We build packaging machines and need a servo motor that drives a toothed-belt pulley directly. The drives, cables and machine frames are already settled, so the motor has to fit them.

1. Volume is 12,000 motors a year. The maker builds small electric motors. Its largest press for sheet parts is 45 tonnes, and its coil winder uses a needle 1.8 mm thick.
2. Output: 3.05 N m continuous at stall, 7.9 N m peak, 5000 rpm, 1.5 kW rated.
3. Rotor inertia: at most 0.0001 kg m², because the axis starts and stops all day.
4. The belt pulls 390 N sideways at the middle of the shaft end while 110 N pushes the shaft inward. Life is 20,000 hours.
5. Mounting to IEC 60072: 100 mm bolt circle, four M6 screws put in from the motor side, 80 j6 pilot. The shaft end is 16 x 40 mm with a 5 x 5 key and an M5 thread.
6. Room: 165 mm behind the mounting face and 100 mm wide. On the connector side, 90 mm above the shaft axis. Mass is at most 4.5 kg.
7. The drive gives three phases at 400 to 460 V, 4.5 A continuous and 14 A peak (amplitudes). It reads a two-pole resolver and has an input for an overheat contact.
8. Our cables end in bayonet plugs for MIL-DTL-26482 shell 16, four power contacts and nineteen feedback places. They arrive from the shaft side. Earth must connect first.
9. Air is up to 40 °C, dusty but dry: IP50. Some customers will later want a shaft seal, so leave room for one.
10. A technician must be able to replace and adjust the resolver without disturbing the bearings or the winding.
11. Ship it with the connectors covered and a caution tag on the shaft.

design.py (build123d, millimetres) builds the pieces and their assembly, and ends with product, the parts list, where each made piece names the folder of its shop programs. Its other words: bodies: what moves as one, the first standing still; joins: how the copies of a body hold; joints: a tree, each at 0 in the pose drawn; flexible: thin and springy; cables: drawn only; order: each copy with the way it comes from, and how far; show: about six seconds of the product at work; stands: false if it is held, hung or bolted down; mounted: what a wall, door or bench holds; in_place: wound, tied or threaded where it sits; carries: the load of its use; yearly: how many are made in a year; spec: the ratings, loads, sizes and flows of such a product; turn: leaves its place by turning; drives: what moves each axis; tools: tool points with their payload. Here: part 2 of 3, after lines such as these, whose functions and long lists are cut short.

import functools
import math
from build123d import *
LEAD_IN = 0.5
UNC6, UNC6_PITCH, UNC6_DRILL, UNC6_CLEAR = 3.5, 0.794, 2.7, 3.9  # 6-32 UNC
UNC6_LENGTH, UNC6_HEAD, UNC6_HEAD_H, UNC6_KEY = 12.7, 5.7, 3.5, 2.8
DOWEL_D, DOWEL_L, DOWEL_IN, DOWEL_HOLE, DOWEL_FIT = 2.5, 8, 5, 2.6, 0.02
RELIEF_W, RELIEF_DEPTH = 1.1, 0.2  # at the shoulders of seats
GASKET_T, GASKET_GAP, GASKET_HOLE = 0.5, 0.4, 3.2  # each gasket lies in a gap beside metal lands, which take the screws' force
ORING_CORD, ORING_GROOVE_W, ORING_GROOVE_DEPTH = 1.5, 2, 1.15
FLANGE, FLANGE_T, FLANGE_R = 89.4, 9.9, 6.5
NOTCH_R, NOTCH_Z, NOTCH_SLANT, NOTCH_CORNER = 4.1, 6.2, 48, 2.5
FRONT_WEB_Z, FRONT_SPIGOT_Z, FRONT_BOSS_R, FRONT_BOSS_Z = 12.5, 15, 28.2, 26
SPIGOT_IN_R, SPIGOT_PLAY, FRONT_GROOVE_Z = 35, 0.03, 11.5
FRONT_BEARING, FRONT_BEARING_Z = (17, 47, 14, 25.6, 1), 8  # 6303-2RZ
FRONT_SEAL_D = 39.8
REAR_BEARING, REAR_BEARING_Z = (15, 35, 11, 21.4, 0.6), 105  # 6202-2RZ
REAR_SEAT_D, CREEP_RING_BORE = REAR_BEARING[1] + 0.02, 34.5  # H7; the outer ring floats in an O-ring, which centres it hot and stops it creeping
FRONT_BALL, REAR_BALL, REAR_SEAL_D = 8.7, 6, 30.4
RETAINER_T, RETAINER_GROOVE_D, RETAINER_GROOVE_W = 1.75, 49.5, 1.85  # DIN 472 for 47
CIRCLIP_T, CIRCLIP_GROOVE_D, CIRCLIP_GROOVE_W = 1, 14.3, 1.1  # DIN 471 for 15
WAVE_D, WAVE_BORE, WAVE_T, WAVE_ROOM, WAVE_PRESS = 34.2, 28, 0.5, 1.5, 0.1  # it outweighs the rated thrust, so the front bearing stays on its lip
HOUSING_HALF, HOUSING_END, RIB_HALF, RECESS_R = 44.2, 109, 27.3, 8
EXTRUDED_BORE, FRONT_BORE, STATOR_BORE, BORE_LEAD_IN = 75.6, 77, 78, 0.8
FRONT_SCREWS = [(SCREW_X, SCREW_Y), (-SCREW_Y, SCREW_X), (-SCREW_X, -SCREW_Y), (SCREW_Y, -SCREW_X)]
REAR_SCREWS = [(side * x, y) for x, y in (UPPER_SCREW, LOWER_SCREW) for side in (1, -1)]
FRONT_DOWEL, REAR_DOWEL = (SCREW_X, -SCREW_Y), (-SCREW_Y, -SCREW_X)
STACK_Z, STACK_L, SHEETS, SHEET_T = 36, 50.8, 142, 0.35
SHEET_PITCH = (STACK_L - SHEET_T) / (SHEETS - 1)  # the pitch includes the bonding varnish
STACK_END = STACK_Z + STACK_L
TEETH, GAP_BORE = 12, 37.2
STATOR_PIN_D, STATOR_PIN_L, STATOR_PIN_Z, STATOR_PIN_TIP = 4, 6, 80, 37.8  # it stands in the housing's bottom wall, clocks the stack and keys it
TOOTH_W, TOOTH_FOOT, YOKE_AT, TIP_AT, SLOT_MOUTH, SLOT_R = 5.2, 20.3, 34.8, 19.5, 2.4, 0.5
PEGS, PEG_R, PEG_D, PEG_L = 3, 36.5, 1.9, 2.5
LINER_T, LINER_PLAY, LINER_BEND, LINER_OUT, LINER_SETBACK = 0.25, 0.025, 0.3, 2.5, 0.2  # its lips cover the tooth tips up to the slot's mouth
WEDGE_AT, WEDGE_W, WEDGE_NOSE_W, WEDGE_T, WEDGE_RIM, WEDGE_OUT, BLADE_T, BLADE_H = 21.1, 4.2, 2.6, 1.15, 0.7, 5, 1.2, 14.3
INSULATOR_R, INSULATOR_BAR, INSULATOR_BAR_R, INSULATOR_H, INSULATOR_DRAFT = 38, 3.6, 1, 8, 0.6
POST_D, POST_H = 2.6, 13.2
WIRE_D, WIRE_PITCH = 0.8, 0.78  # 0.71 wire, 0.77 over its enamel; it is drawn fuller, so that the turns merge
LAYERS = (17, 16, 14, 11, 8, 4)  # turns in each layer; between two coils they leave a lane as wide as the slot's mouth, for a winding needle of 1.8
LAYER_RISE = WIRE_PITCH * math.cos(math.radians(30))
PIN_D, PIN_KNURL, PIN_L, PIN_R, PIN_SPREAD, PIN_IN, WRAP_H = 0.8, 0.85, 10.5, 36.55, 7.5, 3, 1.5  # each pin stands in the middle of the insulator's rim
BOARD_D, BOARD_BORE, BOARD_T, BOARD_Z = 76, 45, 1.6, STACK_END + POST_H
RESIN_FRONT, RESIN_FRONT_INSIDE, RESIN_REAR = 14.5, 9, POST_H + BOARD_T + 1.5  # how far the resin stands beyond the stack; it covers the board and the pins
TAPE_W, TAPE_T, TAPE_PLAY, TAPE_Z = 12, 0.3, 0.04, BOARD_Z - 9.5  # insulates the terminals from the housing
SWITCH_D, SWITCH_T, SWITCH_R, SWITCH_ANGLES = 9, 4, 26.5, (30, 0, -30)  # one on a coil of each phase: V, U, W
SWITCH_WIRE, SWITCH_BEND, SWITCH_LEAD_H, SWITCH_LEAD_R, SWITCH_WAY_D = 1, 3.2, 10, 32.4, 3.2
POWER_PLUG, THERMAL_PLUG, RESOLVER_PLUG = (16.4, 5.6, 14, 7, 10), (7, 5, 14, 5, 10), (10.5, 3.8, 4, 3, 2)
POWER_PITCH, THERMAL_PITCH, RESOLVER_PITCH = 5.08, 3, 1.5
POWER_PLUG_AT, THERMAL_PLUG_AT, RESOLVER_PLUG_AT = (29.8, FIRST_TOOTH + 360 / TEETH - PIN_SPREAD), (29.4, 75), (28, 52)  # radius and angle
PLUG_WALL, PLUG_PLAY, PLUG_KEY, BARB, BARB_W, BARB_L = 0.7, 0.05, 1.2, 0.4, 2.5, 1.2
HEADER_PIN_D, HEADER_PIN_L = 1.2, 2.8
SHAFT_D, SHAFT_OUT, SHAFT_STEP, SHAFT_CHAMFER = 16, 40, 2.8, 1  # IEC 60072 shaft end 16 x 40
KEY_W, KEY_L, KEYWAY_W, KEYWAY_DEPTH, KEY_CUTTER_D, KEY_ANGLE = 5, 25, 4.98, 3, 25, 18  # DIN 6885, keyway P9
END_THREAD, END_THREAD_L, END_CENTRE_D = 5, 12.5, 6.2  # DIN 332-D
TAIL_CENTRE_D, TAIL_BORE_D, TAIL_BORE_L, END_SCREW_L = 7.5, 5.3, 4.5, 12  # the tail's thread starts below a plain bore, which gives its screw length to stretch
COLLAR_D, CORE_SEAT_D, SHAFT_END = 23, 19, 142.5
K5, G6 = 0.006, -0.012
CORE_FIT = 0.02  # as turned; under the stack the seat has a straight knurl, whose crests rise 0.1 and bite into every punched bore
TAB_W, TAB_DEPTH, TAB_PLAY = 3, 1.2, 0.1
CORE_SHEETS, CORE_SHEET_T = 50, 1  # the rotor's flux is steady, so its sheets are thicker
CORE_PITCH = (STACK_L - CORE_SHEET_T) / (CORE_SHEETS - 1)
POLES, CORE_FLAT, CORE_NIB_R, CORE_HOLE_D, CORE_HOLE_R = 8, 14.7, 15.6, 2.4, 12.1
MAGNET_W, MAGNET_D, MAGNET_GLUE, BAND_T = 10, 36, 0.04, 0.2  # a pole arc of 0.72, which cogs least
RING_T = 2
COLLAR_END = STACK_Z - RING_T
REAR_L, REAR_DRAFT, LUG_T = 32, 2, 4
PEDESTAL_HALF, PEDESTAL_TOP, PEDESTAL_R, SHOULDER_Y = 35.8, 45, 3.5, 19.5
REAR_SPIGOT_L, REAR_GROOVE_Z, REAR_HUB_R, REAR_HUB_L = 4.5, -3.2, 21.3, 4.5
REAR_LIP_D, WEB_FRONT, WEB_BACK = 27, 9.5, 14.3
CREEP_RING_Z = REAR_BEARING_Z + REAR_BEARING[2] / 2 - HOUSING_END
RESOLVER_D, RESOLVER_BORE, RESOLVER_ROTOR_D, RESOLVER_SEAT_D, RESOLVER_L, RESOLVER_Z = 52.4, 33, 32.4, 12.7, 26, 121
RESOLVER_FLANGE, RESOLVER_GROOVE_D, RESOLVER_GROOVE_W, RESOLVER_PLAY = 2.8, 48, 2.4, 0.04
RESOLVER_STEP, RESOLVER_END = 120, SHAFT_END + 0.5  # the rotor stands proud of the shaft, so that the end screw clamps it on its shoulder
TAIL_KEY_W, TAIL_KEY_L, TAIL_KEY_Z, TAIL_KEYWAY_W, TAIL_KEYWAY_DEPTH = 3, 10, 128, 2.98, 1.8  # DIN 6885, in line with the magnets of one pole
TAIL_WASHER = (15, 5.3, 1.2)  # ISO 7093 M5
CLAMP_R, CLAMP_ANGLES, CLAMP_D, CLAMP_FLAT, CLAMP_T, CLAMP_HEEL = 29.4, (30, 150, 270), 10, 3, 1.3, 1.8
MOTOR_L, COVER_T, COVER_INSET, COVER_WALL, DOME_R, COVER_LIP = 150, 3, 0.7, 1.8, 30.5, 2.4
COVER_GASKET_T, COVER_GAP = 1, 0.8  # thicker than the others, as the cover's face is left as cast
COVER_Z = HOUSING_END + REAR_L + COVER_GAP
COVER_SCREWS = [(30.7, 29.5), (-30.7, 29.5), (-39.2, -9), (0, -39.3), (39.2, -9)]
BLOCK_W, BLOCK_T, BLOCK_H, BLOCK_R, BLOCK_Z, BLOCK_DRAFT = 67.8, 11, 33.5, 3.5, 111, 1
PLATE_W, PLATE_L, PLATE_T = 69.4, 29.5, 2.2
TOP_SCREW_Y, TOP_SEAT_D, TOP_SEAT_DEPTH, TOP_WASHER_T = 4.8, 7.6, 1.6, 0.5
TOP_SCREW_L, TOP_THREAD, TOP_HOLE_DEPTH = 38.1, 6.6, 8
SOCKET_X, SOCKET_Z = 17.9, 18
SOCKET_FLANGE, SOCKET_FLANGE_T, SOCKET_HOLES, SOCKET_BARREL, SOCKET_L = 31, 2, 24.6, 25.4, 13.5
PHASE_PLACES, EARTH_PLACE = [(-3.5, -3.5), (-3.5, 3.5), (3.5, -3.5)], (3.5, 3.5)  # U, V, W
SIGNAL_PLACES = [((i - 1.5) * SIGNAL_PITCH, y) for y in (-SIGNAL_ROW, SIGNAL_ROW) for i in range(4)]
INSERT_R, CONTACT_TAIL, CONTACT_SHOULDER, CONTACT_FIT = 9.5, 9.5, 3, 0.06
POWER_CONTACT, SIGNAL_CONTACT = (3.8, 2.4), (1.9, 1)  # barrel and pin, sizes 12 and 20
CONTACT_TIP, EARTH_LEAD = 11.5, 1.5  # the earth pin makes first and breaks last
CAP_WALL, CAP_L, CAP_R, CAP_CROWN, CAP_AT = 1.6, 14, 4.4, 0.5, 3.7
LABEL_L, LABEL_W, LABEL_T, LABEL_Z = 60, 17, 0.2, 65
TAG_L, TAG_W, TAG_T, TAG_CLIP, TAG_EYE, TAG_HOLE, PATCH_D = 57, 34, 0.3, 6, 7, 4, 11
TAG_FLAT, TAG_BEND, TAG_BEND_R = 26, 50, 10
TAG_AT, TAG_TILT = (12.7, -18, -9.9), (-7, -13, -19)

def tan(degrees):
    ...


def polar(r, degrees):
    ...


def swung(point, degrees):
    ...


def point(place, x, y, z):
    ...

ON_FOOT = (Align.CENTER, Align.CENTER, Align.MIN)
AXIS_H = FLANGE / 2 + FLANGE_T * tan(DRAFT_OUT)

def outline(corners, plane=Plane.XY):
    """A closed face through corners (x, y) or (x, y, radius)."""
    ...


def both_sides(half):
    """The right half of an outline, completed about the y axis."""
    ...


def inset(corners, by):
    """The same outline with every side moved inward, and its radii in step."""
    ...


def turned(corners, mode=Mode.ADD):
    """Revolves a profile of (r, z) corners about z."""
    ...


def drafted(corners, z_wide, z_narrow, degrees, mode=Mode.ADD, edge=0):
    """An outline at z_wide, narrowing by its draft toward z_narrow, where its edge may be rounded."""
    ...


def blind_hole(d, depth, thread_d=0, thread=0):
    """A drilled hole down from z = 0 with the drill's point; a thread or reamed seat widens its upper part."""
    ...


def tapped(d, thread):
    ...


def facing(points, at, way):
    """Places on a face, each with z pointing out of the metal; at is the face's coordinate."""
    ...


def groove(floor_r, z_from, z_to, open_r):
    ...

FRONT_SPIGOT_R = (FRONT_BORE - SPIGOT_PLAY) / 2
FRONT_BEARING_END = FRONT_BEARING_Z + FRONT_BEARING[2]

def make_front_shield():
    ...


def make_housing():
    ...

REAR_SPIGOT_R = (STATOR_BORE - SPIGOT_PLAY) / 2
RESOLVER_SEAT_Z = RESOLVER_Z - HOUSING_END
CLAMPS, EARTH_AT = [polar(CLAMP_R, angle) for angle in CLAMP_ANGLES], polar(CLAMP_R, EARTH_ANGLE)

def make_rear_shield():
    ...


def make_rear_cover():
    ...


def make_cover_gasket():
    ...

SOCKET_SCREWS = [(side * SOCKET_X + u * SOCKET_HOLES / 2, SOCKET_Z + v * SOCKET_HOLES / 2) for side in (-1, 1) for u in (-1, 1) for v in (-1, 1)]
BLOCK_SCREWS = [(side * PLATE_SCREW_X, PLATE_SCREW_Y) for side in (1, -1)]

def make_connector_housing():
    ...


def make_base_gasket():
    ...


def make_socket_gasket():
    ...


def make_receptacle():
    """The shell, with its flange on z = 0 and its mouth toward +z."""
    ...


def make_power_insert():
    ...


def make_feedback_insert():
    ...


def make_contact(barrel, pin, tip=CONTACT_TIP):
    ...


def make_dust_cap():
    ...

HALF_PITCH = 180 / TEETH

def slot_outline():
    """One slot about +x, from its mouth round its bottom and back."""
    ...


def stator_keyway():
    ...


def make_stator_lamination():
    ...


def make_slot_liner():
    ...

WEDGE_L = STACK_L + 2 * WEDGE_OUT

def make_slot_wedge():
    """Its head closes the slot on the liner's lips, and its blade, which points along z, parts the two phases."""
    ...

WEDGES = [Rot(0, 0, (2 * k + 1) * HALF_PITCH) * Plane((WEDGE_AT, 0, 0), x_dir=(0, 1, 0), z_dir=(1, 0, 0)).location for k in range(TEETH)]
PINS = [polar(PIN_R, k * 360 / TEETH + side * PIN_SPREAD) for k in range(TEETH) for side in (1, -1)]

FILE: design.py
@functools.cache
def make_end_insulator():
    lean, bar = INSULATOR_H * tan(INSULATOR_DRAFT), TOOTH_W / 2
    with BuildPart() as insulator:
        turned([(GAP_BORE / 2 + 0.1, 0), (INSULATOR_R, 0), (INSULATOR_R - lean, INSULATOR_H), (GAP_BORE / 2 + 0.1 + lean, INSULATOR_H)])
        with BuildPart(mode=Mode.PRIVATE) as slot:
            drafted(inset(slot_outline(), -lean), INSULATOR_H, 0, INSULATOR_DRAFT)
        with BuildPart(mode=Mode.PRIVATE) as channel:  # where the coil crosses the tooth
            drafted([(TOOTH_FOOT + 0.1 - lean, -5), (YOKE_AT - 0.1 + lean, -5), (YOKE_AT - 0.1 + lean, 5), (TOOTH_FOOT + 0.1 - lean, 5)], INSULATOR_H, 0, INSULATOR_DRAFT)
            crown = both_sides([(bar + 0.4, INSULATOR_BAR - INSULATOR_BAR_R - 0.4), (bar - 0.1, INSULATOR_BAR - INSULATOR_BAR_R - 0.4), (bar - 0.15, INSULATOR_BAR, INSULATOR_BAR_R)])
            extrude(outline(crown[1:-1], Plane.YZ), INSULATOR_R, dir=(1, 0, 0), mode=Mode.SUBTRACT)
            split(bisect_by=Plane.XY.offset(crown[0][1]))
        with PolarLocations(0, TEETH, HALF_PITCH):
            add(slot.part, mode=Mode.SUBTRACT)
        with PolarLocations(0, TEETH):
            add(channel.part, mode=Mode.SUBTRACT)
        with Locations((0, 0, INSULATOR_H)), PolarLocations(PIN_R, 6):
            Cone(POST_D / 2, POST_D / 2 - 0.1, POST_H - INSULATOR_H, align=ON_FOOT)
        with PolarLocations(PEG_R, PEGS):
            Cone(PEG_D / 2 - 0.1, PEG_D / 2, PEG_L, align=(Align.CENTER, Align.CENTER, Align.MAX))
        with Locations(*[(x, y, INSULATOR_H) for x, y in PINS]):
            Cylinder(PIN_D / 2, 2 * PIN_IN, mode=Mode.SUBTRACT)
        with BuildPart(mode=Mode.PRIVATE) as keyway:  # lets the housing's pin pass
            drafted(inset(stator_keyway(), -0.2 - lean), INSULATOR_H, 0, INSULATOR_DRAFT)
        with PolarLocations(0, 2):
            add(keyway.part, mode=Mode.SUBTRACT)
    return insulator.part


COIL_SIDE, COIL_END, COIL_BEND = TOOTH_W / 2 + LINER_PLAY + LINER_T, STACK_L / 2 + INSULATOR_BAR, INSULATOR_BAR_R + 0.2
LAST_TURN = YOKE_AT - LINER_PLAY - LINER_T - WIRE_D / 2 - 0.02
TURNS = [[(LAST_TURN - WIRE_PITCH * (k + layer % 2 / 2), COIL_SIDE + WIRE_D / 2 + layer * LAYER_RISE) for k in range(turns)] for layer, turns in enumerate(LAYERS)]

SLOPE = Vector(polar(1, HALF_PITCH - 90))  # square to the slot's middle plane
HALF_LANE = min(Vector(row[-1]).dot(SLOPE) for row in TURNS) - WIRE_D / 2


def coil_flank(u, off=0.0):
    """How far from the tooth's middle the plane lies, at u, that touches the coil's steps or stands off them."""
    return (HALF_LANE - off - u * SLOPE.X) / SLOPE.Y


def wire(corners, d, bend):
    with BuildPart() as strand:
        with BuildLine() as way:
            FilletPolyline(*corners, radius=bend)
        with BuildSketch(Plane(corners[0], z_dir=corners[1] - corners[0])):
            Circle(d / 2)
        sweep(path=way.line)
    return strand.part


def coil_tails(grow=0.0):
    """Both ends of the wire, each with its wrap."""
    foot = STACK_L / 2 + INSULATOR_H
    with BuildPart() as tails:
        for x, y in PINS[:2]:
            add(wire([Vector(LAST_TURN - 1.5, y / 4, foot - 1), Vector(YOKE_AT - 0.4, y * 0.6, foot + 0.5), Vector(x - 0.6, y * 0.88, foot + 0.6)], WIRE_D - 0.1 + 2 * grow, 1))
            with Locations((x, y, foot + 0.1 + WRAP_H / 2)):
                Cylinder(PIN_D / 2 + WIRE_D + grow, WRAP_H + 2 * grow)
    return tails.part


def make_coil():
    """The turns round the tooth on +x, with both ends wrapped on their pins; z = 0 is the middle of the stack."""
    side, end, bend, last, rows = COIL_SIDE, COIL_END, COIL_BEND, LAST_TURN, TURNS
    with BuildSketch() as layers:
        with Locations(*[p for row in rows for p in row]):
            Circle(WIRE_D / 2)
        first = rows[0][-1][0]
        Polygon((first, side), (last + WIRE_D / 2 + 0.01, side), (last + WIRE_D / 2 + 0.01, rows[-2][0][1]), rows[-1][0], *[row[-1] for row in rows[::-1]], align=None)
    section = Face(layers.sketch.faces()[0].outer_wire())
    with BuildPart() as quarter:
        extrude(section, end - bend, dir=(0, 0, 1))
        revolve(section.moved(Pos(0, 0, end - bend)), Axis((0, side - bend, end - bend), (1, 0, 0)), 90)
        extrude(section.moved(Pos(0, side - bend, end - bend) * Rot(90, 0, 0) * Pos(0, bend - side, 0)), side - bend, dir=(0, -1, 0))
    with BuildPart() as coil:
        add(quarter.part)
        mirror(about=Plane.XZ)
        mirror(about=Plane.XY)
        add(coil_tails())
        with Locations(*[(x, y, STACK_L / 2 + INSULATOR_H) for x, y in PINS[:2]]):
            Cylinder(PIN_D / 2 + 0.02, 2 * WRAP_H, align=ON_FOOT, mode=Mode.SUBTRACT)
    return coil.part


def plug_place(at, z):
    """x runs clockwise and y outward."""
    return Rot(0, 0, at[1] - 90) * Pos(0, at[0], z)


POWER_HEADER, THERMAL_SOCKET = [plug_place(at, BOARD_Z + BOARD_T) for at in (POWER_PLUG_AT, THERMAL_PLUG_AT)]
POWER_POLES = [(k * POWER_PITCH, 0) for k in (1, 0, -1)]  # U, V, W
# each switch lies flat on the slope of its coil's rear end
SWITCHES = [Rot(0, 0, angle) * Location((SWITCH_R, 0, STACK_END + INSULATOR_BAR + coil_flank(SWITCH_R) - COIL_SIDE), (0, -HALF_PITCH, 0)) for angle in SWITCH_ANGLES]


def switch_leads():
    """The corners of the four leads that put the three switches in series between the poles of their socket."""
    def rim(switch, angle, out=0.0):
        return point(switch, *polar(SWITCH_D / 2 + out, angle), SWITCH_T / 2)

    def down(side):
        top = point(THERMAL_SOCKET, 0, side * 0.7, 0)
        return [top, Vector(top.X, top.Y, level)]

    level, first, last = STACK_END + SWITCH_LEAD_H, SWITCHES[0], SWITCHES[-1]
    links = [[rim(a, -90), (rim(a, -90, 2.4) + rim(b, 90, 2.4)) / 2, rim(b, 90)] for a, b in zip(SWITCHES, SWITCHES[1:])]
    round_about = [Vector(*polar(SWITCH_LEAD_R + 0.8, angle), level) for angle in (58, *SWITCH_ANGLES[:-1])]
    return [[*down(-1), Vector(*polar(SWITCH_R, 52), level), rim(first, 90)], *links, [*down(1), *round_about, rim(last, 40)]]

def make_potting():  # the resin also fills the narrow gaps round the turns, the liners and the insulators
    """Poured in vacuum through the board's bore, round a plain plug of the stack's bore, until its level stands in sight over the board; z = 0 is the middle of the stack."""
    half, bore, play = STACK_L / 2, GAP_BORE / 2, 0.02
    middle, top = Pos(0, 0, -STACK_Z - half), TURNS[-1][0][1] + WIRE_D / 2 + play
    knee = (HALF_LANE - play - top * SLOPE.Y) / SLOPE.X
    with BuildPart(mode=Mode.PRIVATE) as coil_room:
        for u, v in ((TOOTH_FOOT - 0.1, coil_flank(TOOTH_FOOT - 0.1, play)), (knee, top), (YOKE_AT + 0.2, top)):
            with BuildSketch(Plane.YZ.offset(u)):
                RectangleRounded(2 * v, 2 * (COIL_END + v - COIL_SIDE), COIL_BEND + v - COIL_SIDE)
        loft(ruled=True)
        add(coil_tails(play))
    with BuildPart() as resin:
        front_wall, rear_wall, skin = FRONT_BORE / 2 - play, STATOR_BORE / 2 - play, INSULATOR_R + play
        turned([(bore, -half - LINER_OUT), (bore, -half - RESIN_FRONT_INSIDE), (FRONT_BOSS_R + 1.5, -half - RESIN_FRONT_INSIDE), (FRONT_BOSS_R + 2, -half - RESIN_FRONT, 0.5),
                (front_wall, -half - RESIN_FRONT), (front_wall, -half), (skin, -half), (skin, -half - LINER_OUT)])
        turned([(bore, half + LINER_OUT), (skin, half + LINER_OUT), (skin, half), (rear_wall, half), (rear_wall, half + RESIN_REAR), (bore, half + RESIN_REAR)])
        with BuildSketch():
            with PolarLocations(0, TEETH, HALF_PITCH):
                add(outline(inset(slot_outline(), LINER_PLAY + LINER_T + 0.15)))
            Circle(bore, mode=Mode.SUBTRACT)
        extrude(amount=half + LINER_OUT, both=True)
        with PolarLocations(0, TEETH):
            add(coil_room.part, mode=Mode.SUBTRACT)
        with Locations(*WEDGES):
            Box(BLADE_T + 2 * play, WEDGE_L, BLADE_H + play, align=ON_FOOT, mode=Mode.SUBTRACT)
            with Locations((0, 0, 0.15)):
                Box(WEDGE_W + 0.6, WEDGE_L, WEDGE_T + 0.2, align=(Align.CENTER, Align.CENTER, Align.MAX), mode=Mode.SUBTRACT)
        with Locations(Location((0, 0, -half), (180, 0, 0)), (0, 0, half)):
            add(make_end_insulator(), mode=Mode.SUBTRACT)
        with Locations(*[(x, y, half) for x, y in PINS]):
            Cylinder(PIN_KNURL / 2 + play, INSULATOR_H - PIN_IN + PIN_L, align=ON_FOOT, mode=Mode.SUBTRACT)
        with Locations(middle):
            with Locations((0, 0, BOARD_Z)):
                add(make_ring(BOARD_D + 2 * TAPE_T, BOARD_BORE, BOARD_T), mode=Mode.SUBTRACT)
            with Locations((0, 0, TAPE_Z)):
                add(make_terminal_tape(), mode=Mode.SUBTRACT)
            with Locations(*[switch * Pos(0, 0, -0.1) for switch in SWITCHES]):
                Cylinder(SWITCH_D / 2 + play, SWITCH_T + 0.1, align=ON_FOOT, mode=Mode.SUBTRACT)
            with Locations(POWER_HEADER), Locations(*POWER_POLES):
                Cylinder(HEADER_PIN_D / 2, HEADER_PIN_L, align=(Align.CENTER, Align.CENTER, Align.MAX), mode=Mode.SUBTRACT)
        for place, size in ((POWER_HEADER, POWER_PLUG), (THERMAL_SOCKET, THERMAL_PLUG)):
            extrude(outline(plug_outline(size), Plane(middle * place)), size[2], mode=Mode.SUBTRACT)
        for corners in switch_leads():
            add(wire([point(middle, *corner) for corner in corners], SWITCH_WIRE + 0.1, SWITCH_BEND), mode=Mode.SUBTRACT)
    return resin.part


def make_terminal_pin():
    with BuildPart() as pin:
        knurl, r = PIN_KNURL / 2, PIN_D / 2
        turned([(0, 0), (r - 0.1, 0), (knurl, 0.4), (knurl, PIN_IN - 0.3), (r, PIN_IN - 0.2), (r, PIN_L - 0.1), (r - 0.1, PIN_L), (0, PIN_L)])
    return pin.part


def make_pin(d, length):
    with BuildPart() as pin:
        Cylinder(d / 2, length, align=ON_FOOT)
        chamfer(pin.edges().filter_by(GeomType.CIRCLE), d / 10)
    return pin.part


PIN_HOLE, HEADER_HOLE = PIN_D + 0.3, 1.5


def make_connection_board():
    with BuildPart() as board:
        with BuildSketch():
            Circle(BOARD_D / 2)
            Circle(BOARD_BORE / 2, mode=Mode.SUBTRACT)
            with Locations(*PINS):
                Circle(PIN_HOLE / 2, mode=Mode.SUBTRACT)
            with Locations(plug_place(POWER_PLUG_AT, 0)), Locations(*POWER_POLES):
                Circle(HEADER_HOLE / 2, mode=Mode.SUBTRACT)
            with Locations(polar(*THERMAL_PLUG_AT)):
                Circle(SWITCH_WAY_D / 2, mode=Mode.SUBTRACT)
        extrude(amount=BOARD_T)
    return board.part


def make_thermal_switch():
    with BuildPart() as switch:
        turned([(0, 0), (SWITCH_D / 2, 0, 0.5), (SWITCH_D / 2, SWITCH_T, 0.5), (0, SWITCH_T)])
    return switch.part


# ================================================================ plugs and sockets
def plug_outline(size, by=0.0):
    """Two cut corners let the plug in one way only."""
    half, depth = size[0] / 2, size[1] / 2
    return inset(both_sides([(half, -depth), (half, depth - PLUG_KEY), (half - PLUG_KEY, depth)]), by)


def make_socket(size, pins=()):  # the contacts inside are left out
    _, depth, height, nose, _ = size
    with BuildPart() as socket:
        extrude(outline(plug_outline(size)), height)
        extrude(outline(plug_outline(size, PLUG_WALL), Plane.XY.offset(height - nose)), nose, mode=Mode.SUBTRACT)
        with Locations((0, depth / 2, height - nose / 3)):  # window for the plug's barb
            Box(BARB_W + 0.4, 3 * PLUG_WALL, BARB_L + 0.2, align=(Align.CENTER, Align.CENTER, Align.MAX), mode=Mode.SUBTRACT)
        for pin in pins:
            with Locations(pin):
                Cylinder(HEADER_PIN_D / 2, HEADER_PIN_L, align=(Align.CENTER, Align.CENTER, Align.MAX))
    return socket.part


def make_plug(size):
    """Drawn as it sits in its socket."""
    _, depth, height, nose, grip = size
    face, catch = depth / 2 - PLUG_WALL - PLUG_PLAY, height - nose / 3 - PLUG_PLAY
    with BuildPart() as plug:
        extrude(outline(plug_outline(size, PLUG_WALL + PLUG_PLAY), Plane.XY.offset(height)), 0.2 - nose)
        chamfer(plug.faces().sort_by(Axis.Z)[0].edges(), 0.3)
        extrude(outline(plug_outline(size), Plane.XY.offset(height)), grip)
        extrude(outline([(face, catch - BARB_L), (face + BARB, catch - 0.3), (face + BARB, catch - 0.15), (face, catch)], Plane.YZ), BARB_W / 2, both=True)
    return plug.part


# ================================================================ shaft and rotor
KEYWAY_END = KEY_L + 0.5 - SHAFT_OUT
TAB_START = COLLAR_END + 0.3
CIRCLIP_Z = REAR_BEARING_Z + REAR_BEARING[2]
TAIL_KEY_FLOOR = RESOLVER_SEAT_D / 2 - TAIL_KEYWAY_DEPTH
# the seats: diameter, from, to; all are ground but the core's, which is knurled
SEATS = [(SHAFT_D, -SHAFT_OUT, -SHAFT_STEP), (FRONT_BEARING[0] + K5, -SHAFT_STEP, FRONT_BEARING_END), (CORE_SEAT_D + CORE_FIT, COLLAR_END, REAR_BEARING_Z),
         (REAR_BEARING[0] + K5, REAR_BEARING_Z, RESOLVER_STEP), (RESOLVER_SEAT_D + G6, RESOLVER_STEP, SHAFT_END)]
SEAT_LEAD_IN = 0.3
SEAT_STEP = (FRONT_BEARING[0] - SHAFT_D) / 4
# grooves: floor radius, from, to
RELIEFS = [(FRONT_BEARING[0] / 2 - RELIEF_DEPTH, FRONT_BEARING_END - RELIEF_W, FRONT_BEARING_END), *[(round(d / 2 - RELIEF_DEPTH, 1), z, z + RELIEF_W) for d, z, _ in SEATS[2:]]]
CIRCLIP_GROOVE = (CIRCLIP_GROOVE_D / 2, CIRCLIP_Z, CIRCLIP_Z + CIRCLIP_GROOVE_W)


def shaft_profile(stock=0):
    """The outside from tip to tail, with stock on the ground seats."""
    (out, tip, step), (front, _, collar), (core, seat, shoulder), (rear, _, neck), (tail, _, end) = [(d / 2, a, b) for d, a, b in SEATS]
    collar_r, lead = COLLAR_D / 2, SEAT_LEAD_IN
    corners = [(out - SHAFT_CHAMFER, tip), (out + stock, tip + SHAFT_CHAMFER + stock), (out + stock, step - SEAT_STEP + stock), (front + stock, step + SEAT_STEP + stock), (front + stock, collar),
               (collar_r - lead, collar), (collar_r, collar + lead), (collar_r, seat - lead), (collar_r - lead, seat)]
    for r, start, finish, spare in ((core, seat, shoulder, 0), (rear, shoulder, neck, stock), (tail, neck, end, stock)):
        corners += [(r + spare, start), (r + spare, finish - lead - spare), (r - lead, finish)]
    return corners


def make_shaft():
    """The output keyway faces +y, those of the rotor core and the resolver +x."""
    floor, cutter_r = SHAFT_D / 2 - KEYWAY_DEPTH, KEY_CUTTER_D / 2
    with BuildPart() as shaft:
        turned([(0, -SHAFT_OUT), *shaft_profile(), (0, SHAFT_END)])
        for sizes in (*RELIEFS, CIRCLIP_GROOVE):
            groove(*sizes, COLLAR_D)
        with Locations(*facing([(0, 0)], -SHAFT_OUT, "-Z"), *facing([(0, 0)], SHAFT_END, "+Z")):
            add(tapped(END_THREAD, END_THREAD_L), mode=Mode.SUBTRACT)
        with Locations((0, 0, SHAFT_END)):
            add(blind_hole(TAIL_BORE_D, TAIL_BORE_L), mode=Mode.SUBTRACT)
        for z, way, centre in ((-SHAFT_OUT, 1, END_CENTRE_D), (SHAFT_END, -1, TAIL_CENTRE_D)):
            turned([(0, z), (centre / 2, z), (0, z + way * centre / 2 / tan(30))], Mode.SUBTRACT)
        with BuildSketch(Plane.YZ):
            with Locations((floor + cutter_r, KEYWAY_END - SHAFT_OUT / 2)):
                SlotCenterToCenter(SHAFT_OUT, KEY_CUTTER_D, rotation=90)
        extrude(amount=KEYWAY_W / 2, both=True, mode=Mode.SUBTRACT)
        with BuildSketch(Plane.YZ.offset(CORE_SEAT_D / 2 - TAB_DEPTH - TAB_PLAY)):
            with Locations((0, (TAB_START + RESOLVER_Z) / 2)):
                SlotOverall(RESOLVER_Z - TAB_START, TAB_W + TAB_PLAY, rotation=90)
        extrude(amount=COLLAR_D, mode=Mode.SUBTRACT)
        with BuildSketch(Plane.YZ.offset(TAIL_KEY_FLOOR)):
            with Locations((0, TAIL_KEY_Z)):
                SlotOverall(TAIL_KEY_L + 0.2, TAIL_KEYWAY_W, rotation=90)
        extrude(amount=COLLAR_D, mode=Mode.SUBTRACT)
    return shaft.part


def make_tail_key():
    with BuildPart() as key:
        with BuildSketch(Plane.YZ):
            SlotOverall(TAIL_KEY_L, TAIL_KEY_W, rotation=90)
        extrude(amount=TAIL_KEY_W)
        chamfer(key.edges().filter_by(Plane.YZ), 0.2)
    return key.part


def make_key():
    with BuildPart() as key:
        Box(KEY_W, KEY_W, KEY_L, align=(Align.CENTER, Align.MIN, Align.MIN))
        chamfer(key.edges(), 0.3)
    return key.part


def core_outline():
    """Eight flats for the magnets, with a nib between each two."""
    seat = MAGNET_W / 2 + 0.05
    nib = math.sqrt(CORE_NIB_R**2 - seat**2)
    return [swung(p, k * 360 / POLES) for k in range(POLES) for p in ((nib, -seat), (CORE_FLAT, -seat), (CORE_FLAT, seat), (nib, seat))]


def core_bore():
    with BuildSketch() as bore:
        Circle(CORE_SEAT_D / 2)
        with Locations((CORE_SEAT_D / 2, 0)):
            RectangleRounded(2 * TAB_DEPTH, TAB_W, 0.3, mode=Mode.SUBTRACT)
    return bore.sketch


def make_rotor_lamination():
    with BuildPart() as sheet:
        with BuildSketch():
            add(outline(core_outline()))
            add(core_bore(), mode=Mode.SUBTRACT)
            with PolarLocations(CORE_HOLE_R, POLES):
                Circle(CORE_HOLE_D / 2, mode=Mode.SUBTRACT)
        extrude(amount=CORE_SHEET_T)
    return sheet.part


MAGNET_L = STACK_L / 2 - MAGNET_GLUE


def make_magnet():
    with BuildPart() as magnet:
        with BuildSketch():
            Circle(MAGNET_D / 2)
            with Locations((CORE_FLAT + MAGNET_GLUE, 0)):
                Rectangle(MAGNET_D, MAGNET_W, align=(Align.MIN, Align.CENTER), mode=Mode.INTERSECT)
        extrude(amount=MAGNET_L)
    return magnet.part


def make_ring(d, bore, thickness):
    with BuildPart() as ring:
        with BuildSketch():
            Circle(d / 2)
            Circle(bore / 2, mode=Mode.SUBTRACT)
        extrude(amount=thickness)
    return ring.part


RING_BORE = CORE_SEAT_D + 0.2


def make_end_ring():
    return make_ring(MAGNET_D, RING_BORE, RING_T)


def make_terminal_tape():
    return make_ring(BOARD_D + TAPE_PLAY + 2 * TAPE_T, BOARD_D + TAPE_PLAY, TAPE_W)


def make_rotor_band():
    return make_ring(MAGNET_D + 2 * BAND_T, MAGNET_D, STACK_L + 2 * RING_T)


# ================================================================ bought parts
def make_inner_ring(bore, outside, width, shoulder, corner, ball_d):
    with BuildPart() as ring:
        turned([(bore / 2, 0, corner), (shoulder / 2, 0), (shoulder / 2, width), (bore / 2, width, corner)])
        with Locations((0, 0, width / 2)):
            Torus((bore + outside) / 4, ball_d / 2 + 0.02, mode=Mode.SUBTRACT)
    return ring.part


def make_outer_ring(bore, outside, width, shoulder, corner, ball_d, seal_d):
    """The outer ring with its two seals and the row of balls."""
    pitch_r, lip, seal, sunk = (bore + outside) / 4, shoulder / 2 + 0.15, seal_d / 2, 0.5
    land = 2 * pitch_r - shoulder / 2
    side = [(lip, sunk + 1), (lip, sunk), (seal - 0.6, sunk - 0.2), (seal - 0.3, sunk + 0.2), (seal, 0), (outside / 2, 0, corner)]
    with BuildPart() as ring:
        turned([(land, sunk + 1), *side, *[(c[0], width - c[1], *c[2:]) for c in side[::-1]], (land, width - sunk - 1)])
        with Locations((0, 0, width / 2)):
            Torus(pitch_r, ball_d / 2)  # the balls in their cage, as one ring
    return ring.part


def make_retaining_ring():
    with BuildPart() as ring:
        with BuildSketch():
            Circle(RETAINER_GROOVE_D / 2)
            with Locations((0, 1)):
                Circle(RETAINER_GROOVE_D / 2 - 3.4, mode=Mode.SUBTRACT)
            with Locations((7, 19.6), (-7, 19.6)):
                Circle(3)
                Circle(1.25, mode=Mode.SUBTRACT)
            Rectangle(9, RETAINER_GROOVE_D, align=(Align.CENTER, Align.MIN), mode=Mode.SUBTRACT)
        extrude(amount=RETAINER_T)
    return ring.part


def make_circlip():
    with BuildPart() as clip:
        with BuildSketch():
            with Locations((0, -0.5)):
                Circle(CIRCLIP_GROOVE_D / 2 + 1.7)
            with Locations((2.4, 8.5), (-2.4, 8.5)):
                Circle(1.8)
                Circle(0.85, mode=Mode.SUBTRACT)
            Circle(CIRCLIP_GROOVE_D / 2, mode=Mode.SUBTRACT)
            Rectangle(1.6, CIRCLIP_GROOVE_D, align=(Align.CENTER, Align.MIN), mode=Mode.SUBTRACT)
        extrude(amount=CIRCLIP_T)
    return clip.part


def make_wave_spring():
    swing = (WAVE_ROOM + 2 * WAVE_PRESS - WAVE_T) / 2
    rims = [Edge.make_spline([Vector(*polar(d / 2, a), swing * (1 + math.cos(math.radians(3 * a)))) for a in range(0, 360, 10)], periodic=True) for d in (WAVE_BORE, WAVE_D)]
    with BuildPart() as spring:
        extrude(Face.make_surface_from_curves(*rims), WAVE_T, dir=(0, 0, 1))
    return spring.part


def make_oring(bore):
    with BuildPart() as ring:
        Torus((bore + ORING_CORD) / 2, ORING_CORD / 2)
    return ring.part


RESOLVER_SOCKET = plug_place(RESOLVER_PLUG_AT, RESOLVER_FLANGE + RESOLVER_GROOVE_W)


def make_resolver_stator():
    r, bore, groove_r, groove_end = RESOLVER_D / 2, RESOLVER_BORE / 2, RESOLVER_GROOVE_D / 2, RESOLVER_FLANGE + RESOLVER_GROOVE_W
    with BuildPart() as stator:
        turned([(bore + 3, 0), (r - LEAD_IN, 0), (r, LEAD_IN), (r, RESOLVER_FLANGE), (groove_r, RESOLVER_FLANGE), (groove_r, groove_end), (r, groove_end), (r, RESOLVER_L - LEAD_IN),
                (r - LEAD_IN, RESOLVER_L), (bore, RESOLVER_L), (bore, 16), (bore + 2, 16), (bore + 2, 12), (bore, 12), (bore, 5), (bore + 3, 4)])
        with Locations(RESOLVER_SOCKET):
            add(make_socket(RESOLVER_PLUG))
    return stator.part


def make_resolver_rotor():
    r, bore, end = RESOLVER_ROTOR_D / 2, RESOLVER_SEAT_D / 2, RESOLVER_END - RESOLVER_STEP
    with BuildPart() as rotor:
        turned([(bore + 0.3, 0), (9, 0), (9, 3), (r - 2, 3, 1.4), (r - 2, 6), (r, 6), (r, 13), (r - 2, 13), (r - 2, 16, 1.4), (9, 16), (9, 17), (r, 17), (r, 18.5), (r - 2.5, 18.5),
                (r - 2.5, end - 1.5), (r, end - 1.5), (r, end), (bore, end), (bore, 0.3)])
        Box(TAIL_KEY_FLOOR + TAIL_KEY_W + 0.2, TAIL_KEY_W + 0.01, end, align=(Align.MIN, Align.CENTER, Align.MIN), mode=Mode.SUBTRACT)
    return rotor.part


CLAMP_STEP = RESOLVER_SEAT_Z + RESOLVER_FLANGE - WEB_BACK


def make_resolver_clamp():
    """A bridge: its heel stands on the platform, and its toe, toward -x, on the resolver's flange. Turned half round, its flat lets the resolver pass."""
    with BuildPart() as clamp:
        top = CLAMP_STEP + CLAMP_T
        turned([(0, 0), (CLAMP_FLAT - 0.1, 0), (CLAMP_FLAT - 0.1, CLAMP_STEP), (CLAMP_D / 2, CLAMP_STEP), (CLAMP_D / 2, top - 0.3), (CLAMP_D / 2 - 0.3, top), (0, top)])
        split(bisect_by=Plane.YZ.offset(CLAMP_FLAT), keep=Keep.BOTTOM)
        with Locations((CLAMP_HEEL, 0)):
            Box(CLAMP_D, CLAMP_D, CLAMP_STEP, align=(Align.MAX, Align.CENTER, Align.MIN), mode=Mode.SUBTRACT)
        Cylinder(1.6, CLAMP_D, mode=Mode.SUBTRACT)
    return clamp.part


LUG_D, LUG_SHEET, LUG_REACH, LUG_BARREL, LUG_BARREL_H, LUG_ANGLE = 6, 0.8, 6, 3, 3.5, 115


LOCK_WASHER_D, LOCK_WASHER_T = 6, 0.4  # DIN 6798 A, without its teeth


def make_earth_lug():
    with BuildPart() as lug:
        with BuildSketch():
            Circle(LUG_D / 2)
            Rectangle(LUG_REACH, 2.4, align=(Align.MIN, Align.CENTER))
            Circle(1.6, mode=Mode.SUBTRACT)
        extrude(amount=LUG_SHEET)
        with Locations((LUG_REACH, 0, 0)):
            Cylinder(LUG_BARREL / 2, LUG_BARREL_H, align=ON_FOOT)
    return lug.part


def make_screw(d, length, head, drive):
    """head: its corners (r, z) above the bearing face; drive: the socket's size across flats and its depth."""
    top, tip = head[-1][1], 0.12 * d
    with BuildPart() as screw:
        turned([(0, -length), (d / 2 - tip, -length), (d / 2, tip - length), (d / 2, 0), *head, (0, top)])
        with BuildSketch(Plane.XY.offset(top)):
            RegularPolygon(drive[0] / 2, 6, major_radius=False)
        extrude(amount=-drive[1], mode=Mode.SUBTRACT)
    return screw.part


def make_shield_screw():
    r = UNC6_HEAD / 2
    return make_screw(UNC6, UNC6_LENGTH, [(r, 0), (r, UNC6_HEAD_H - 0.3), (r - 0.3, UNC6_HEAD_H)], (UNC6_KEY, 2))


def make_button_screw(d, length):  # ISO 7380, ASME B18.3
    r, height, key = {2.5: (2.35, 1.4, 1.5), 3: (2.85, 1.65, 2), UNC6: (3.3, 1.85, 2), 5: (4.75, 2.75, 3)}[d]
    return make_screw(d, length, [(r, 0), (r, 0.15 * height), (0.91 * r, 0.4 * height), (0.68 * r, 0.76 * height), (0.41 * r, height)], (key, 0.6 * height))


def make_cap_screw(length):  # ISO 4762 M3
    return make_screw(3, length, [(2.75, 0), (2.75, 2.7), (2.5, 3)], (2.5, 1.65))


# ================================================================ nameplate and tag
def label_outline():
    return both_sides([(LABEL_L / 2, LABEL_W / 2, 2), (LABEL_L / 2, -LABEL_W / 2, 2)])


def make_nameplate():
    with BuildPart() as label:
        extrude(outline(label_outline()), LABEL_T, dir=(0, 0, 1))
    return label.part


TAG_ARC = math.radians(TAG_BEND) * (TAG_BEND_R + TAG_T / 2)


def make_tag():
    """A card luggage tag, which droops from its middle."""
    r, half = TAG_BEND_R + TAG_T / 2, TAG_W / 2
    with BuildPart() as tag:
        with BuildSketch(Plane.XZ):
            with BuildLine():
                flat = Line((0, TAG_T / 2), (TAG_FLAT, TAG_T / 2))
                droop = JernArc(flat @ 1, (1, 0), r, -TAG_BEND)
                PolarLine(droop @ 1, TAG_L - TAG_FLAT - TAG_ARC, -TAG_BEND)
            trace(line_width=TAG_T)
        extrude(amount=half, both=True)
        with BuildSketch():
            for side in (1, -1):
                add(outline([(0, side * (half - TAG_CLIP)), (TAG_CLIP, side * half), (0, side * half)]))
            with Locations((TAG_EYE, 0)):
                Circle(TAG_HOLE / 2)
        extrude(amount=1, both=True, mode=Mode.SUBTRACT)
    return tag.part


def make_tag_patch():
    return make_ring(PATCH_D, TAG_HOLE, TAG_T)


# ================================================================ places
MOTOR = Plane((0, 0, AXIS_H), x_dir=(-1, 0, 0), z_dir=(0, 1, 0)).location
ROTOR = MOTOR * Rot(0, 0, KEY_ANGLE)
REAR = MOTOR * Pos(0, 0, HOUSING_END)
BLOCK = Pos(0, BLOCK_Z, AXIS_H + PEDESTAL_TOP)
FEEDBACK, POWER = [BLOCK * Location((side * SOCKET_X, 0, SOCKET_Z), (90, 0, 0)) for side in (-1, 1)]
TAG = Location((TAG_AT[0], TAG_AT[1], AXIS_H + TAG_AT[2]), TAG_TILT)
SQUEEZE = (GASKET_GAP - GASKET_T) / 2
RESOLVER = MOTOR * Pos(0, 0, RESOLVER_Z)
CLAMP_PLACES = [REAR * Location((*at, WEB_BACK), (0, 0, angle)) for at, angle in zip(CLAMPS, CLAMP_ANGLES)]
EARTH_LUG = REAR * Location((*EARTH_AT, WEB_BACK), (0, 0, LUG_ANGLE))
FRONT_ORING, REAR_ORING = [round(2 * (r - ORING_GROOVE_DEPTH), 1) for r in (FRONT_SPIGOT_R, REAR_SPIGOT_R)]  # as fitted: stock rings, stretched by 1%

if __name__ == "__main__":
    stator_sheet, rotor_sheet, liner, insulator = make_stator_lamination(), make_rotor_lamination(), make_slot_liner(), make_end_insulator()
    coil, pin, magnet, end_ring, dowel = make_coil(), make_terminal_pin(), make_magnet(), make_end_ring(), make_pin(DOWEL_D, DOWEL_L)
    shield_screw, socket_screw, short_screw, clamp_screw = make_shield_screw(), make_button_screw(2.5, 8), make_button_screw(3, 8), make_cap_screw(6)
    receptacle, socket_gasket, cap = make_receptacle(), make_socket_gasket(), make_dust_cap()
    power_contact, signal_contact = make_contact(*POWER_CONTACT), make_contact(*SIGNAL_CONTACT)
    wedge, switch, clamp = make_slot_wedge(), make_thermal_switch(), make_resolver_clamp()
    assembly = Compound(children=[
        MOTOR * make_front_shield(),  # Front shield-1
        MOTOR * Pos(0, 0, FLANGE_T) * make_housing(),  # Housing-1
        REAR * make_rear_shield(),  # Rear shield-1
        MOTOR * Pos(0, 0, COVER_Z) * make_rear_cover(),  # Rear cover-1
        REAR * Pos(0, 0, REAR_L + (COVER_GAP - COVER_GASKET_T) / 2) * make_cover_gasket(),  # Cover gasket-1
        *[MOTOR * place * shield_screw for place in facing(FRONT_SCREWS, NOTCH_Z, "-Z")],  # Shield screw
        *[REAR * place * shield_screw for place in facing(REAR_SCREWS, LUG_T, "+Z")],  # Shield screw
        *[MOTOR * place * short_screw for place in facing(COVER_SCREWS, COVER_Z + COVER_T, "+Z")],  # Cover screw
        MOTOR * Pos(*FRONT_DOWEL, FLANGE_T + DOWEL_IN - DOWEL_L) * dowel,  # Dowel-1
        REAR * Pos(*REAR_DOWEL, -DOWEL_IN) * dowel,  # Dowel-2
        MOTOR * Location((0, -STATOR_PIN_TIP, STATOR_PIN_Z), (90, 0, 0)) * make_pin(STATOR_PIN_D, STATOR_PIN_L),  # Stator pin-1
        MOTOR * Pos(0, 0, FRONT_GROOVE_Z + ORING_GROOVE_W / 2) * make_oring(FRONT_ORING),  # Front O-ring-1
        REAR * Pos(0, 0, REAR_GROOVE_Z + ORING_GROOVE_W / 2) * make_oring(REAR_ORING),  # Rear O-ring-1
        REAR * Pos(0, 0, CREEP_RING_Z) * make_oring(CREEP_RING_BORE),  # Bearing O-ring-1
        *[MOTOR * Pos(0, 0, STACK_Z + k * SHEET_PITCH) * stator_sheet for k in range(SHEETS)],  # Stator lamination
        *[MOTOR * Location((0, 0, STACK_Z - LINER_OUT), (0, 0, (2 * k + 1) * HALF_PITCH)) * liner for k in range(TEETH)],  # Slot liner

        MOTOR * Location((0, 0, STACK_Z), (180, 0, 0)) * insulator,  # End insulator-1
        MOTOR * Pos(0, 0, STACK_END) * insulator,  # End insulator-2
        *[MOTOR * Location((0, 0, STACK_Z + STACK_L / 2), (0, 0, 2 * k * HALF_PITCH)) * coil for k in range(TEETH)],  # Coil
        *[MOTOR * Pos(0, 0, STACK_Z + STACK_L / 2) * place * wedge for place in WEDGES],  # Slot wedge
        *[MOTOR * Pos(x, y, STACK_END + INSULATOR_H - PIN_IN) * pin for x, y in PINS],  # Terminal pin
        MOTOR * Pos(0, 0, STACK_Z + STACK_L / 2) * make_potting(),  # Potting-1
        MOTOR * Pos(0, 0, BOARD_Z) * make_connection_board(),  # Connection board-1
        *[MOTOR * place * switch for place in SWITCHES],  # Thermal switch
        MOTOR * Pos(0, 0, TAPE_Z) * make_terminal_tape(),  # Terminal tape-1
        MOTOR * POWER_HEADER * make_socket(POWER_PLUG, POWER_POLES),  # Power header-1
        MOTOR * POWER_HEADER * make_plug(POWER_PLUG),  # Power plug-1
        MOTOR * THERMAL_SOCKET * make_socket(THERMAL_PLUG),  # Thermal socket-1
        MOTOR * THERMAL_SOCKET * make_plug(THERMAL_PLUG),  # Thermal plug-1
        ROTOR * make_shaft(),  # Shaft-1
        ROTOR * Pos(0, SHAFT_D / 2 - KEYWAY_DEPTH, -SHAFT_OUT) * make_key(),  # Key-1
        *[ROTOR * Pos(0, 0, STACK_Z + k * CORE_PITCH) * rotor_sheet for k in range(CORE_SHEETS)],  # Rotor lamination
        *[ROTOR * Location((0, 0, STACK_Z + (row * STACK_L + MAGNET_GLUE) / 2), (0, 0, k * 360 / POLES)) * magnet for row in (0, 1) for k in range(POLES)],  # Magnet
        *[ROTOR * Pos(0, 0, z) * end_ring for z in (COLLAR_END, STACK_END)],  # End ring
        ROTOR * Pos(0, 0, COLLAR_END) * make_rotor_band(),  # Rotor band-1
        ROTOR * Pos(0, 0, FRONT_BEARING_Z) * make_inner_ring(*FRONT_BEARING, FRONT_BALL),  # Front bearing inner ring-1
        MOTOR * Pos(0, 0, FRONT_BEARING_Z) * make_outer_ring(*FRONT_BEARING, FRONT_BALL, FRONT_SEAL_D),  # Front bearing outer ring-1
        MOTOR * Pos(0, 0, FRONT_BEARING_END + 0.05) * make_retaining_ring(),  # Retaining ring-1
        ROTOR * Pos(0, 0, REAR_BEARING_Z) * make_inner_ring(*REAR_BEARING, REAR_BALL),  # Rear bearing inner ring-1
        MOTOR * Pos(0, 0, REAR_BEARING_Z) * make_outer_ring(*REAR_BEARING, REAR_BALL, REAR_SEAL_D),  # Rear bearing outer ring-1
        ROTOR * Pos(0, 0, CIRCLIP_Z + 0.05) * make_circlip(),  # Circlip-1
        MOTOR * Pos(0, 0, CIRCLIP_Z - WAVE_PRESS) * make_wave_spring(),  # Wave spring-1
        ROTOR * Pos(0, 0, RESOLVER_STEP) * make_resolver_rotor(),  # Resolver rotor-1
        ROTOR * Pos(TAIL_KEY_FLOOR, 0, TAIL_KEY_Z) * make_tail_key(),  # Resolver key-1
        ROTOR * Pos(0, 0, RESOLVER_END) * make_ring(*TAIL_WASHER),  # End washer-1
        ROTOR * Pos(0, 0, RESOLVER_END + TAIL_WASHER[2]) * make_button_screw(END_THREAD, END_SCREW_L),  # End screw-1
        RESOLVER * make_resolver_stator(),  # Resolver stator-1
        RESOLVER * RESOLVER_SOCKET * make_plug(RESOLVER_PLUG),  # Resolver plug-1
        *[place * clamp for place in CLAMP_PLACES],  # Resolver clamp
        *[place * Pos(0, 0, CLAMP_STEP + CLAMP_T) * clamp_screw for place in CLAMP_PLACES],  # Clamp screw
        EARTH_LUG * make_earth_lug(),  # Earth lug-1
        REAR * Pos(*EARTH_AT, WEB_BACK + LUG_SHEET) * make_ring(LOCK_WASHER_D, 3.2, LOCK_WASHER_T),  # Lock washer-1
        REAR * Pos(*EARTH_AT, WEB_BACK + LUG_SHEET + LOCK_WASHER_T) * make_cap_screw(5),  # Earth screw-1
        BLOCK * Pos(0, 0, SQUEEZE - GASKET_GAP) * make_base_gasket(),  # Base gasket-1
        BLOCK * make_connector_housing(),  # Connector housing-1
        *[BLOCK * Pos(x, y, PLATE_T) * short_screw for x, y in BLOCK_SCREWS],  # Plate screw
        BLOCK * Pos(0, TOP_SCREW_Y, BLOCK_H - TOP_SEAT_DEPTH) * make_ring(7, 3.7, TOP_WASHER_T),  # Sealing washer-1
        BLOCK * Pos(0, TOP_SCREW_Y, BLOCK_H - TOP_SEAT_DEPTH + TOP_WASHER_T) * make_button_screw(UNC6, TOP_SCREW_L),  # Top screw-1
        *[place * Pos(0, 0, SQUEEZE - GASKET_GAP) * socket_gasket for place in (FEEDBACK, POWER)],  # Receptacle gasket
        FEEDBACK * receptacle,  # Feedback receptacle-1
        FEEDBACK * make_feedback_insert(),  # Feedback insert-1
        POWER * receptacle,  # Power receptacle-1
        POWER * make_power_insert(),  # Power insert-1
        *[FEEDBACK * Pos(x, y, 0) * signal_contact for x, y in SIGNAL_PLACES],  # Signal contact
        *[POWER * Pos(x, y, 0) * power_contact for x, y in PHASE_PLACES],  # Power contact
        POWER * Pos(*EARTH_PLACE, 0) * make_contact(*POWER_CONTACT, CONTACT_TIP + EARTH_LEAD),  # Earth contact-1
        *[BLOCK * place * socket_screw for place in facing(SOCKET_SCREWS, -SOCKET_FLANGE_T, "-Y")],  # Receptacle screw
        *[place * Pos(0, 0, CAP_AT) * cap for place in (FEEDBACK, POWER)],  # Dust cap
        Plane((HOUSING_HALF, LABEL_Z, AXIS_H), x_dir=(0, 1, 0), z_dir=(1, 0, 0)).location * make_nameplate(),  # Nameplate-1
        TAG * make_tag(),  # Tag-1
        TAG * Pos(TAG_EYE, 0, TAG_T) * make_tag_patch(),  # Tag patch-1
    ])


# ================================================================ leads
def lead(d, finish, corners, bend, body="frame"):
    """A wire along straight runs between corners, which it rounds with the radius bend."""
    runs = [(b - a).normalized() for a, b in zip(corners, corners[1:])]
    through = [(corners[0], runs[0])]
    for corner, before, after in zip(corners[1:], runs, runs[1:]):
        back = bend * tan(before.get_angle(after) / 2)
        middle = corner + (after - before).normalized() * (math.hypot(bend, back) - bend)
        through += [(corner - before * back, before), (middle, (before + after).normalized()), (corner + after * back, after)]
    through.append((corners[-1], runs[-1]))
    return {"d": d, "finish": finish, "through": [[body, list(p), list(way)] for p, way in through]}


def spot(x, height, depth):
    """A point in the product: across, above the axis, behind the mounting face."""
    return Vector(x, depth, AXIS_H + height)


POWER_WIRE, SIGNAL_WIRE, POWER_BEND, SIGNAL_BEND = 1.9, 0.9, 5.8, 3  # 18 and 26 AWG in PTFE
LOWER_RISE, UPPER_RISE, EARTH_RISE, HOOD_FOOT = 127.3, 131.5, 134, 50


def from_plug(socket, size, x, bend):
    """A lead's first corners: straight back out of its pole, until it can turn upward."""
    back = size[2] + size[4]
    return [point(socket, x, 0, back), point(socket, x, 0, back + 1.4 * bend)]


def to_contact(socket, place):
    """A lead's last corners: up the hood, the upper row behind the lower, then forward into its contact."""
    end, rise = point(socket, *place, -CONTACT_TAIL), UPPER_RISE if place[1] > 0 else LOWER_RISE
    return [spot(end.X, HOOD_FOOT, rise), Vector(end.X, rise, end.Z), end]


# The leads are cut 20 longer than drawn, so that the plugs can be drawn out; the slack lies in the hood
def power_leads():
    leads = [lead(POWER_WIRE, f"{colour} plastic", [*from_plug(MOTOR * POWER_HEADER, POWER_PLUG, x, POWER_BEND), *to_contact(POWER, place)], POWER_BEND)
             for (x, _), place, colour in zip(POWER_POLES, PHASE_PLACES, ("brown", "black", "blue"))]
    lug = point(EARTH_LUG, LUG_REACH, 0, LUG_BARREL_H)
    corners = [lug, Vector(lug.X, EARTH_RISE, lug.Z), spot(30, 16, EARTH_RISE), spot(21, 31, EARTH_RISE), *to_contact(POWER, EARTH_PLACE)]
    return leads + [lead(POWER_WIRE, "green plastic", corners, POWER_BEND)]


def feedback_leads():
    leads = [lead(SWITCH_WIRE, "white plastic", [point(MOTOR, *corner) for corner in corners], SWITCH_BEND) for corners in switch_leads()]
    for pole, contact in ((0.5, 2), (-0.5, 3)):
        corners = [*from_plug(MOTOR * THERMAL_SOCKET, THERMAL_PLUG, pole * THERMAL_PITCH, SIGNAL_BEND), *to_contact(FEEDBACK, SIGNAL_PLACES[contact])]
        leads.append(lead(SIGNAL_WIRE, "white plastic", corners, SIGNAL_BEND))
    for k, (contact, colour) in enumerate(zip((0, 1, 4, 5, 6, 7), ("white", "orange", "red", "black", "yellow", "blue"))):
        corners = [*from_plug(RESOLVER * RESOLVER_SOCKET, RESOLVER_PLUG, (2.5 - k) * RESOLVER_PITCH, SIGNAL_BEND), *to_contact(FEEDBACK, SIGNAL_PLACES[contact])]
        leads.append(lead(SIGNAL_WIRE, f"{colour} plastic", corners, SIGNAL_BEND))
    return leads


STRING_D, STRING_TURNS = 1, [(-10.5, -9), (-11.6, -13), (-12.7, -15.6), (-13.8, -18.6)]  # each turn's depth behind the key, and opposite it


def through_points(points, body):
    ways = [(b - a).normalized() for a, b in zip(points[:1] + points, points[1:] + points[-1:])]
    return [[body, list(p), list(way)] for p, way in zip(points, ways)]


def tag_string():
    """Cotton string: a loose end, a knot, four turns round the shaft, and a loop through the tag's eye."""
    def on_shaft(angle, depth, lift=0.0):
        height, x = polar((SHAFT_D + STRING_D) / 2 + 0.1 + lift, angle)
        return spot(x, height, depth)

    points = [on_shaft(-112, -8, 6), on_shaft(-88, -7.5, 5), on_shaft(-70, -7.5, 2.5), on_shaft(-48, -6.5, 1.5), on_shaft(-32, -7.5, 3), on_shaft(-42, -10.5, 2.6), on_shaft(-40, -11.5, 1.3), on_shaft(-12, -11, 0.2)]
    for turn, (near, far) in enumerate(STRING_TURNS):
        for step in range(0, 360, 45):
            following = STRING_TURNS[min(turn + 1, len(STRING_TURNS) - 1)]
            shift = step / 360
            near_now, far_now = near + (following[0] - near) * shift, far + (following[1] - far) * shift
            points.append(on_shaft(KEY_ANGLE + step, near_now + (far_now - near_now) * math.sin(math.radians(step / 2))))
    points += [on_shaft(KEY_ANGLE, STRING_TURNS[-1][0], 1.1), on_shaft(70, -14, 1.2)]
    rim = TAG_EYE - (TAG_HOLE - STRING_D) / 2 + 0.1
    points += [point(TAG, x, 0, z) for x, z in ((0, 2.4), (rim - 1.2, 2.4), (rim, 1.4), (rim, 1), (rim, TAG_T / 2), (rim, -0.8), (rim, -1.2), (rim - 1.2, -2.2), (-1, -1.5))]
    points.append(on_shaft(150, -16.5, 1.1))
    return {"d": STRING_D, "finish": "white fabric", "through": through_points(points, "frame")}


# ================================================================ the product
def copies(name, count, first=1):
    return [f"{name}-{k}" for k in range(first, first + count)]


def put(names, way, travel):
    return {"put": [names] if isinstance(names, str) else names, "from": way, "travel": travel}


def unc6_thread(length):
    return [{"male": True, "d": UNC6, "pitch": UNC6_PITCH, "from": [0, 0, 0], "to": [0, 0, -length]}]


def outward(place, angle):
    return list(point(place, *polar(1, angle), 0) - place.position)


FRONT, BACK, UP = [0, -1, 0], [0, 1, 0], [0, 0, 1]
STATOR_SHEETS, ROTOR_SHEETS = copies("Stator lamination", SHEETS), copies("Rotor lamination", CORE_SHEETS)
LINERS, COILS, TERMINALS, MAGNETS = copies("Slot liner", TEETH), copies("Coil", TEETH), copies("Terminal pin", 2 * TEETH), copies("Magnet", 2 * POLES)
SLOT_WEDGES, THERMAL_SWITCHES = copies("Slot wedge", TEETH), copies("Thermal switch", len(SWITCHES))
POWER_CONTACTS, SIGNAL_CONTACTS = [*copies("Power contact", len(PHASE_PLACES)), "Earth contact-1"], copies("Signal contact", len(SIGNAL_PLACES))
BLACK = "#1d1e20 paint"
FRONT_BEARING_NAME = "ball bearing EC-6303-2RZ C3, 17 x 47 x 14, sealed with non-contact rubber lips, high-temperature polyurea grease, expansion compensating, for aluminium seats"  # its two bands are drawn as part of the outer ring
REAR_BEARING_NAME = "ball bearing 6202-2RZ C3, 15 x 35 x 11, sealed with non-contact rubber lips, high-temperature polyurea grease"
RESOLVER_NAME = "frameless brushless resolver, size 21, two poles, 7 V 10 kHz, with keyway and socket"
POWER_NAME = "bayonet receptacle, shell 16 of the MIL-DTL-26482 pattern, 4 contacts, 600 V 23 A, conductive black zinc-nickel"
FEEDBACK_NAME = "bayonet receptacle, shell 16 of the MIL-DTL-26482 pattern, 19 places, conductive black zinc-nickel"

product = {
    "name": "Brushless servo motor, 3.05 N m, 5000 rpm, with resolver",
    "yearly": 12000,
    "pieces": {
        # Paint is masked from joint faces, lands, seats and threads. Every outside part is screwed metal to metal on the next, which bonds it to the earth lug.
        "Front shield": {"folder": "front_shield", "material": "aluminium A380", "finish": "aluminium", "inside": "cast iron"},
        "Housing": {"folder": "housing", "material": "aluminium 6063-T6", "finish": BLACK},
        "Rear shield": {"folder": "rear_shield", "material": "aluminium A380", "finish": BLACK},
        "Rear cover": {"folder": "rear_cover", "material": "aluminium A380", "finish": BLACK},
        "Connector housing": {"folder": "connector_housing", "material": "aluminium A380", "finish": BLACK},
        "Cover gasket": {"folder": "cover_gasket", "material": "rubber NBR", "finish": "black rubber"},
        "Base gasket": {"folder": "base_gasket", "material": "rubber NBR", "finish": "black rubber"},
        "Stator lamination": {"folder": "stator_lamination", "material": "electrical steel M270-35A", "finish": "steel"},  # bought annealed and coated with bonding varnish
        "Slot liner": {"folder": "slot_liner", "material": "card", "finish": "#efe6c8 plastic", "flexible": True},
        "Slot wedge": {"folder": "slot_wedge", "material": "PPS-GF40", "finish": "#c9b48c plastic"},
        "End insulator": {"folder": "end_insulator", "material": "PPS-GF40", "finish": "#c9b48c plastic"},
        "Connection board": {"folder": "connection_board", "material": "FR4"},
        "Shaft": {"folder": "shaft", "material": "steel C45", "finish": "steel"},
        "Rotor lamination": {"folder": "rotor_lamination", "material": "steel DC01", "finish": "steel"},
        "End ring": {"folder": "end_ring", "material": "aluminium 5052-H32", "finish": "aluminium"},
        "Dust cap": {"folder": "dust_cap", "material": "TPE", "finish": "#dc2f1a plastic"},
        "Nameplate": {"folder": "nameplate", "material": "PET", "finish": "#d8d8d4 plastic"},
        "Tag": {"folder": "tag", "material": "card", "finish": "#e8bf22 plastic"},
        "Tag patch": {"folder": "tag_patch", "material": "card", "finish": "#9a5538 plastic"},
        # Wire, resin and tapes are bought in bulk; the maker winds and pours them in place
        "Coil": {"bought": f"enamelled copper winding wire 0.71, grade 2, class 200, {sum(LAYERS)} turns", "material": "copper", "finish": "copper", "grams": 35},
        "Potting": {"bought": "alumina-filled epoxy vacuum potting compound, class H, 2.4 g/cm3", "finish": "#3a2f26 plastic", "grams": 172},
        "Terminal tape": {"bought": f"glass cloth insulating tape {TAPE_W} wide, class H, two layers", "finish": "white fabric", "grams": 1.2},
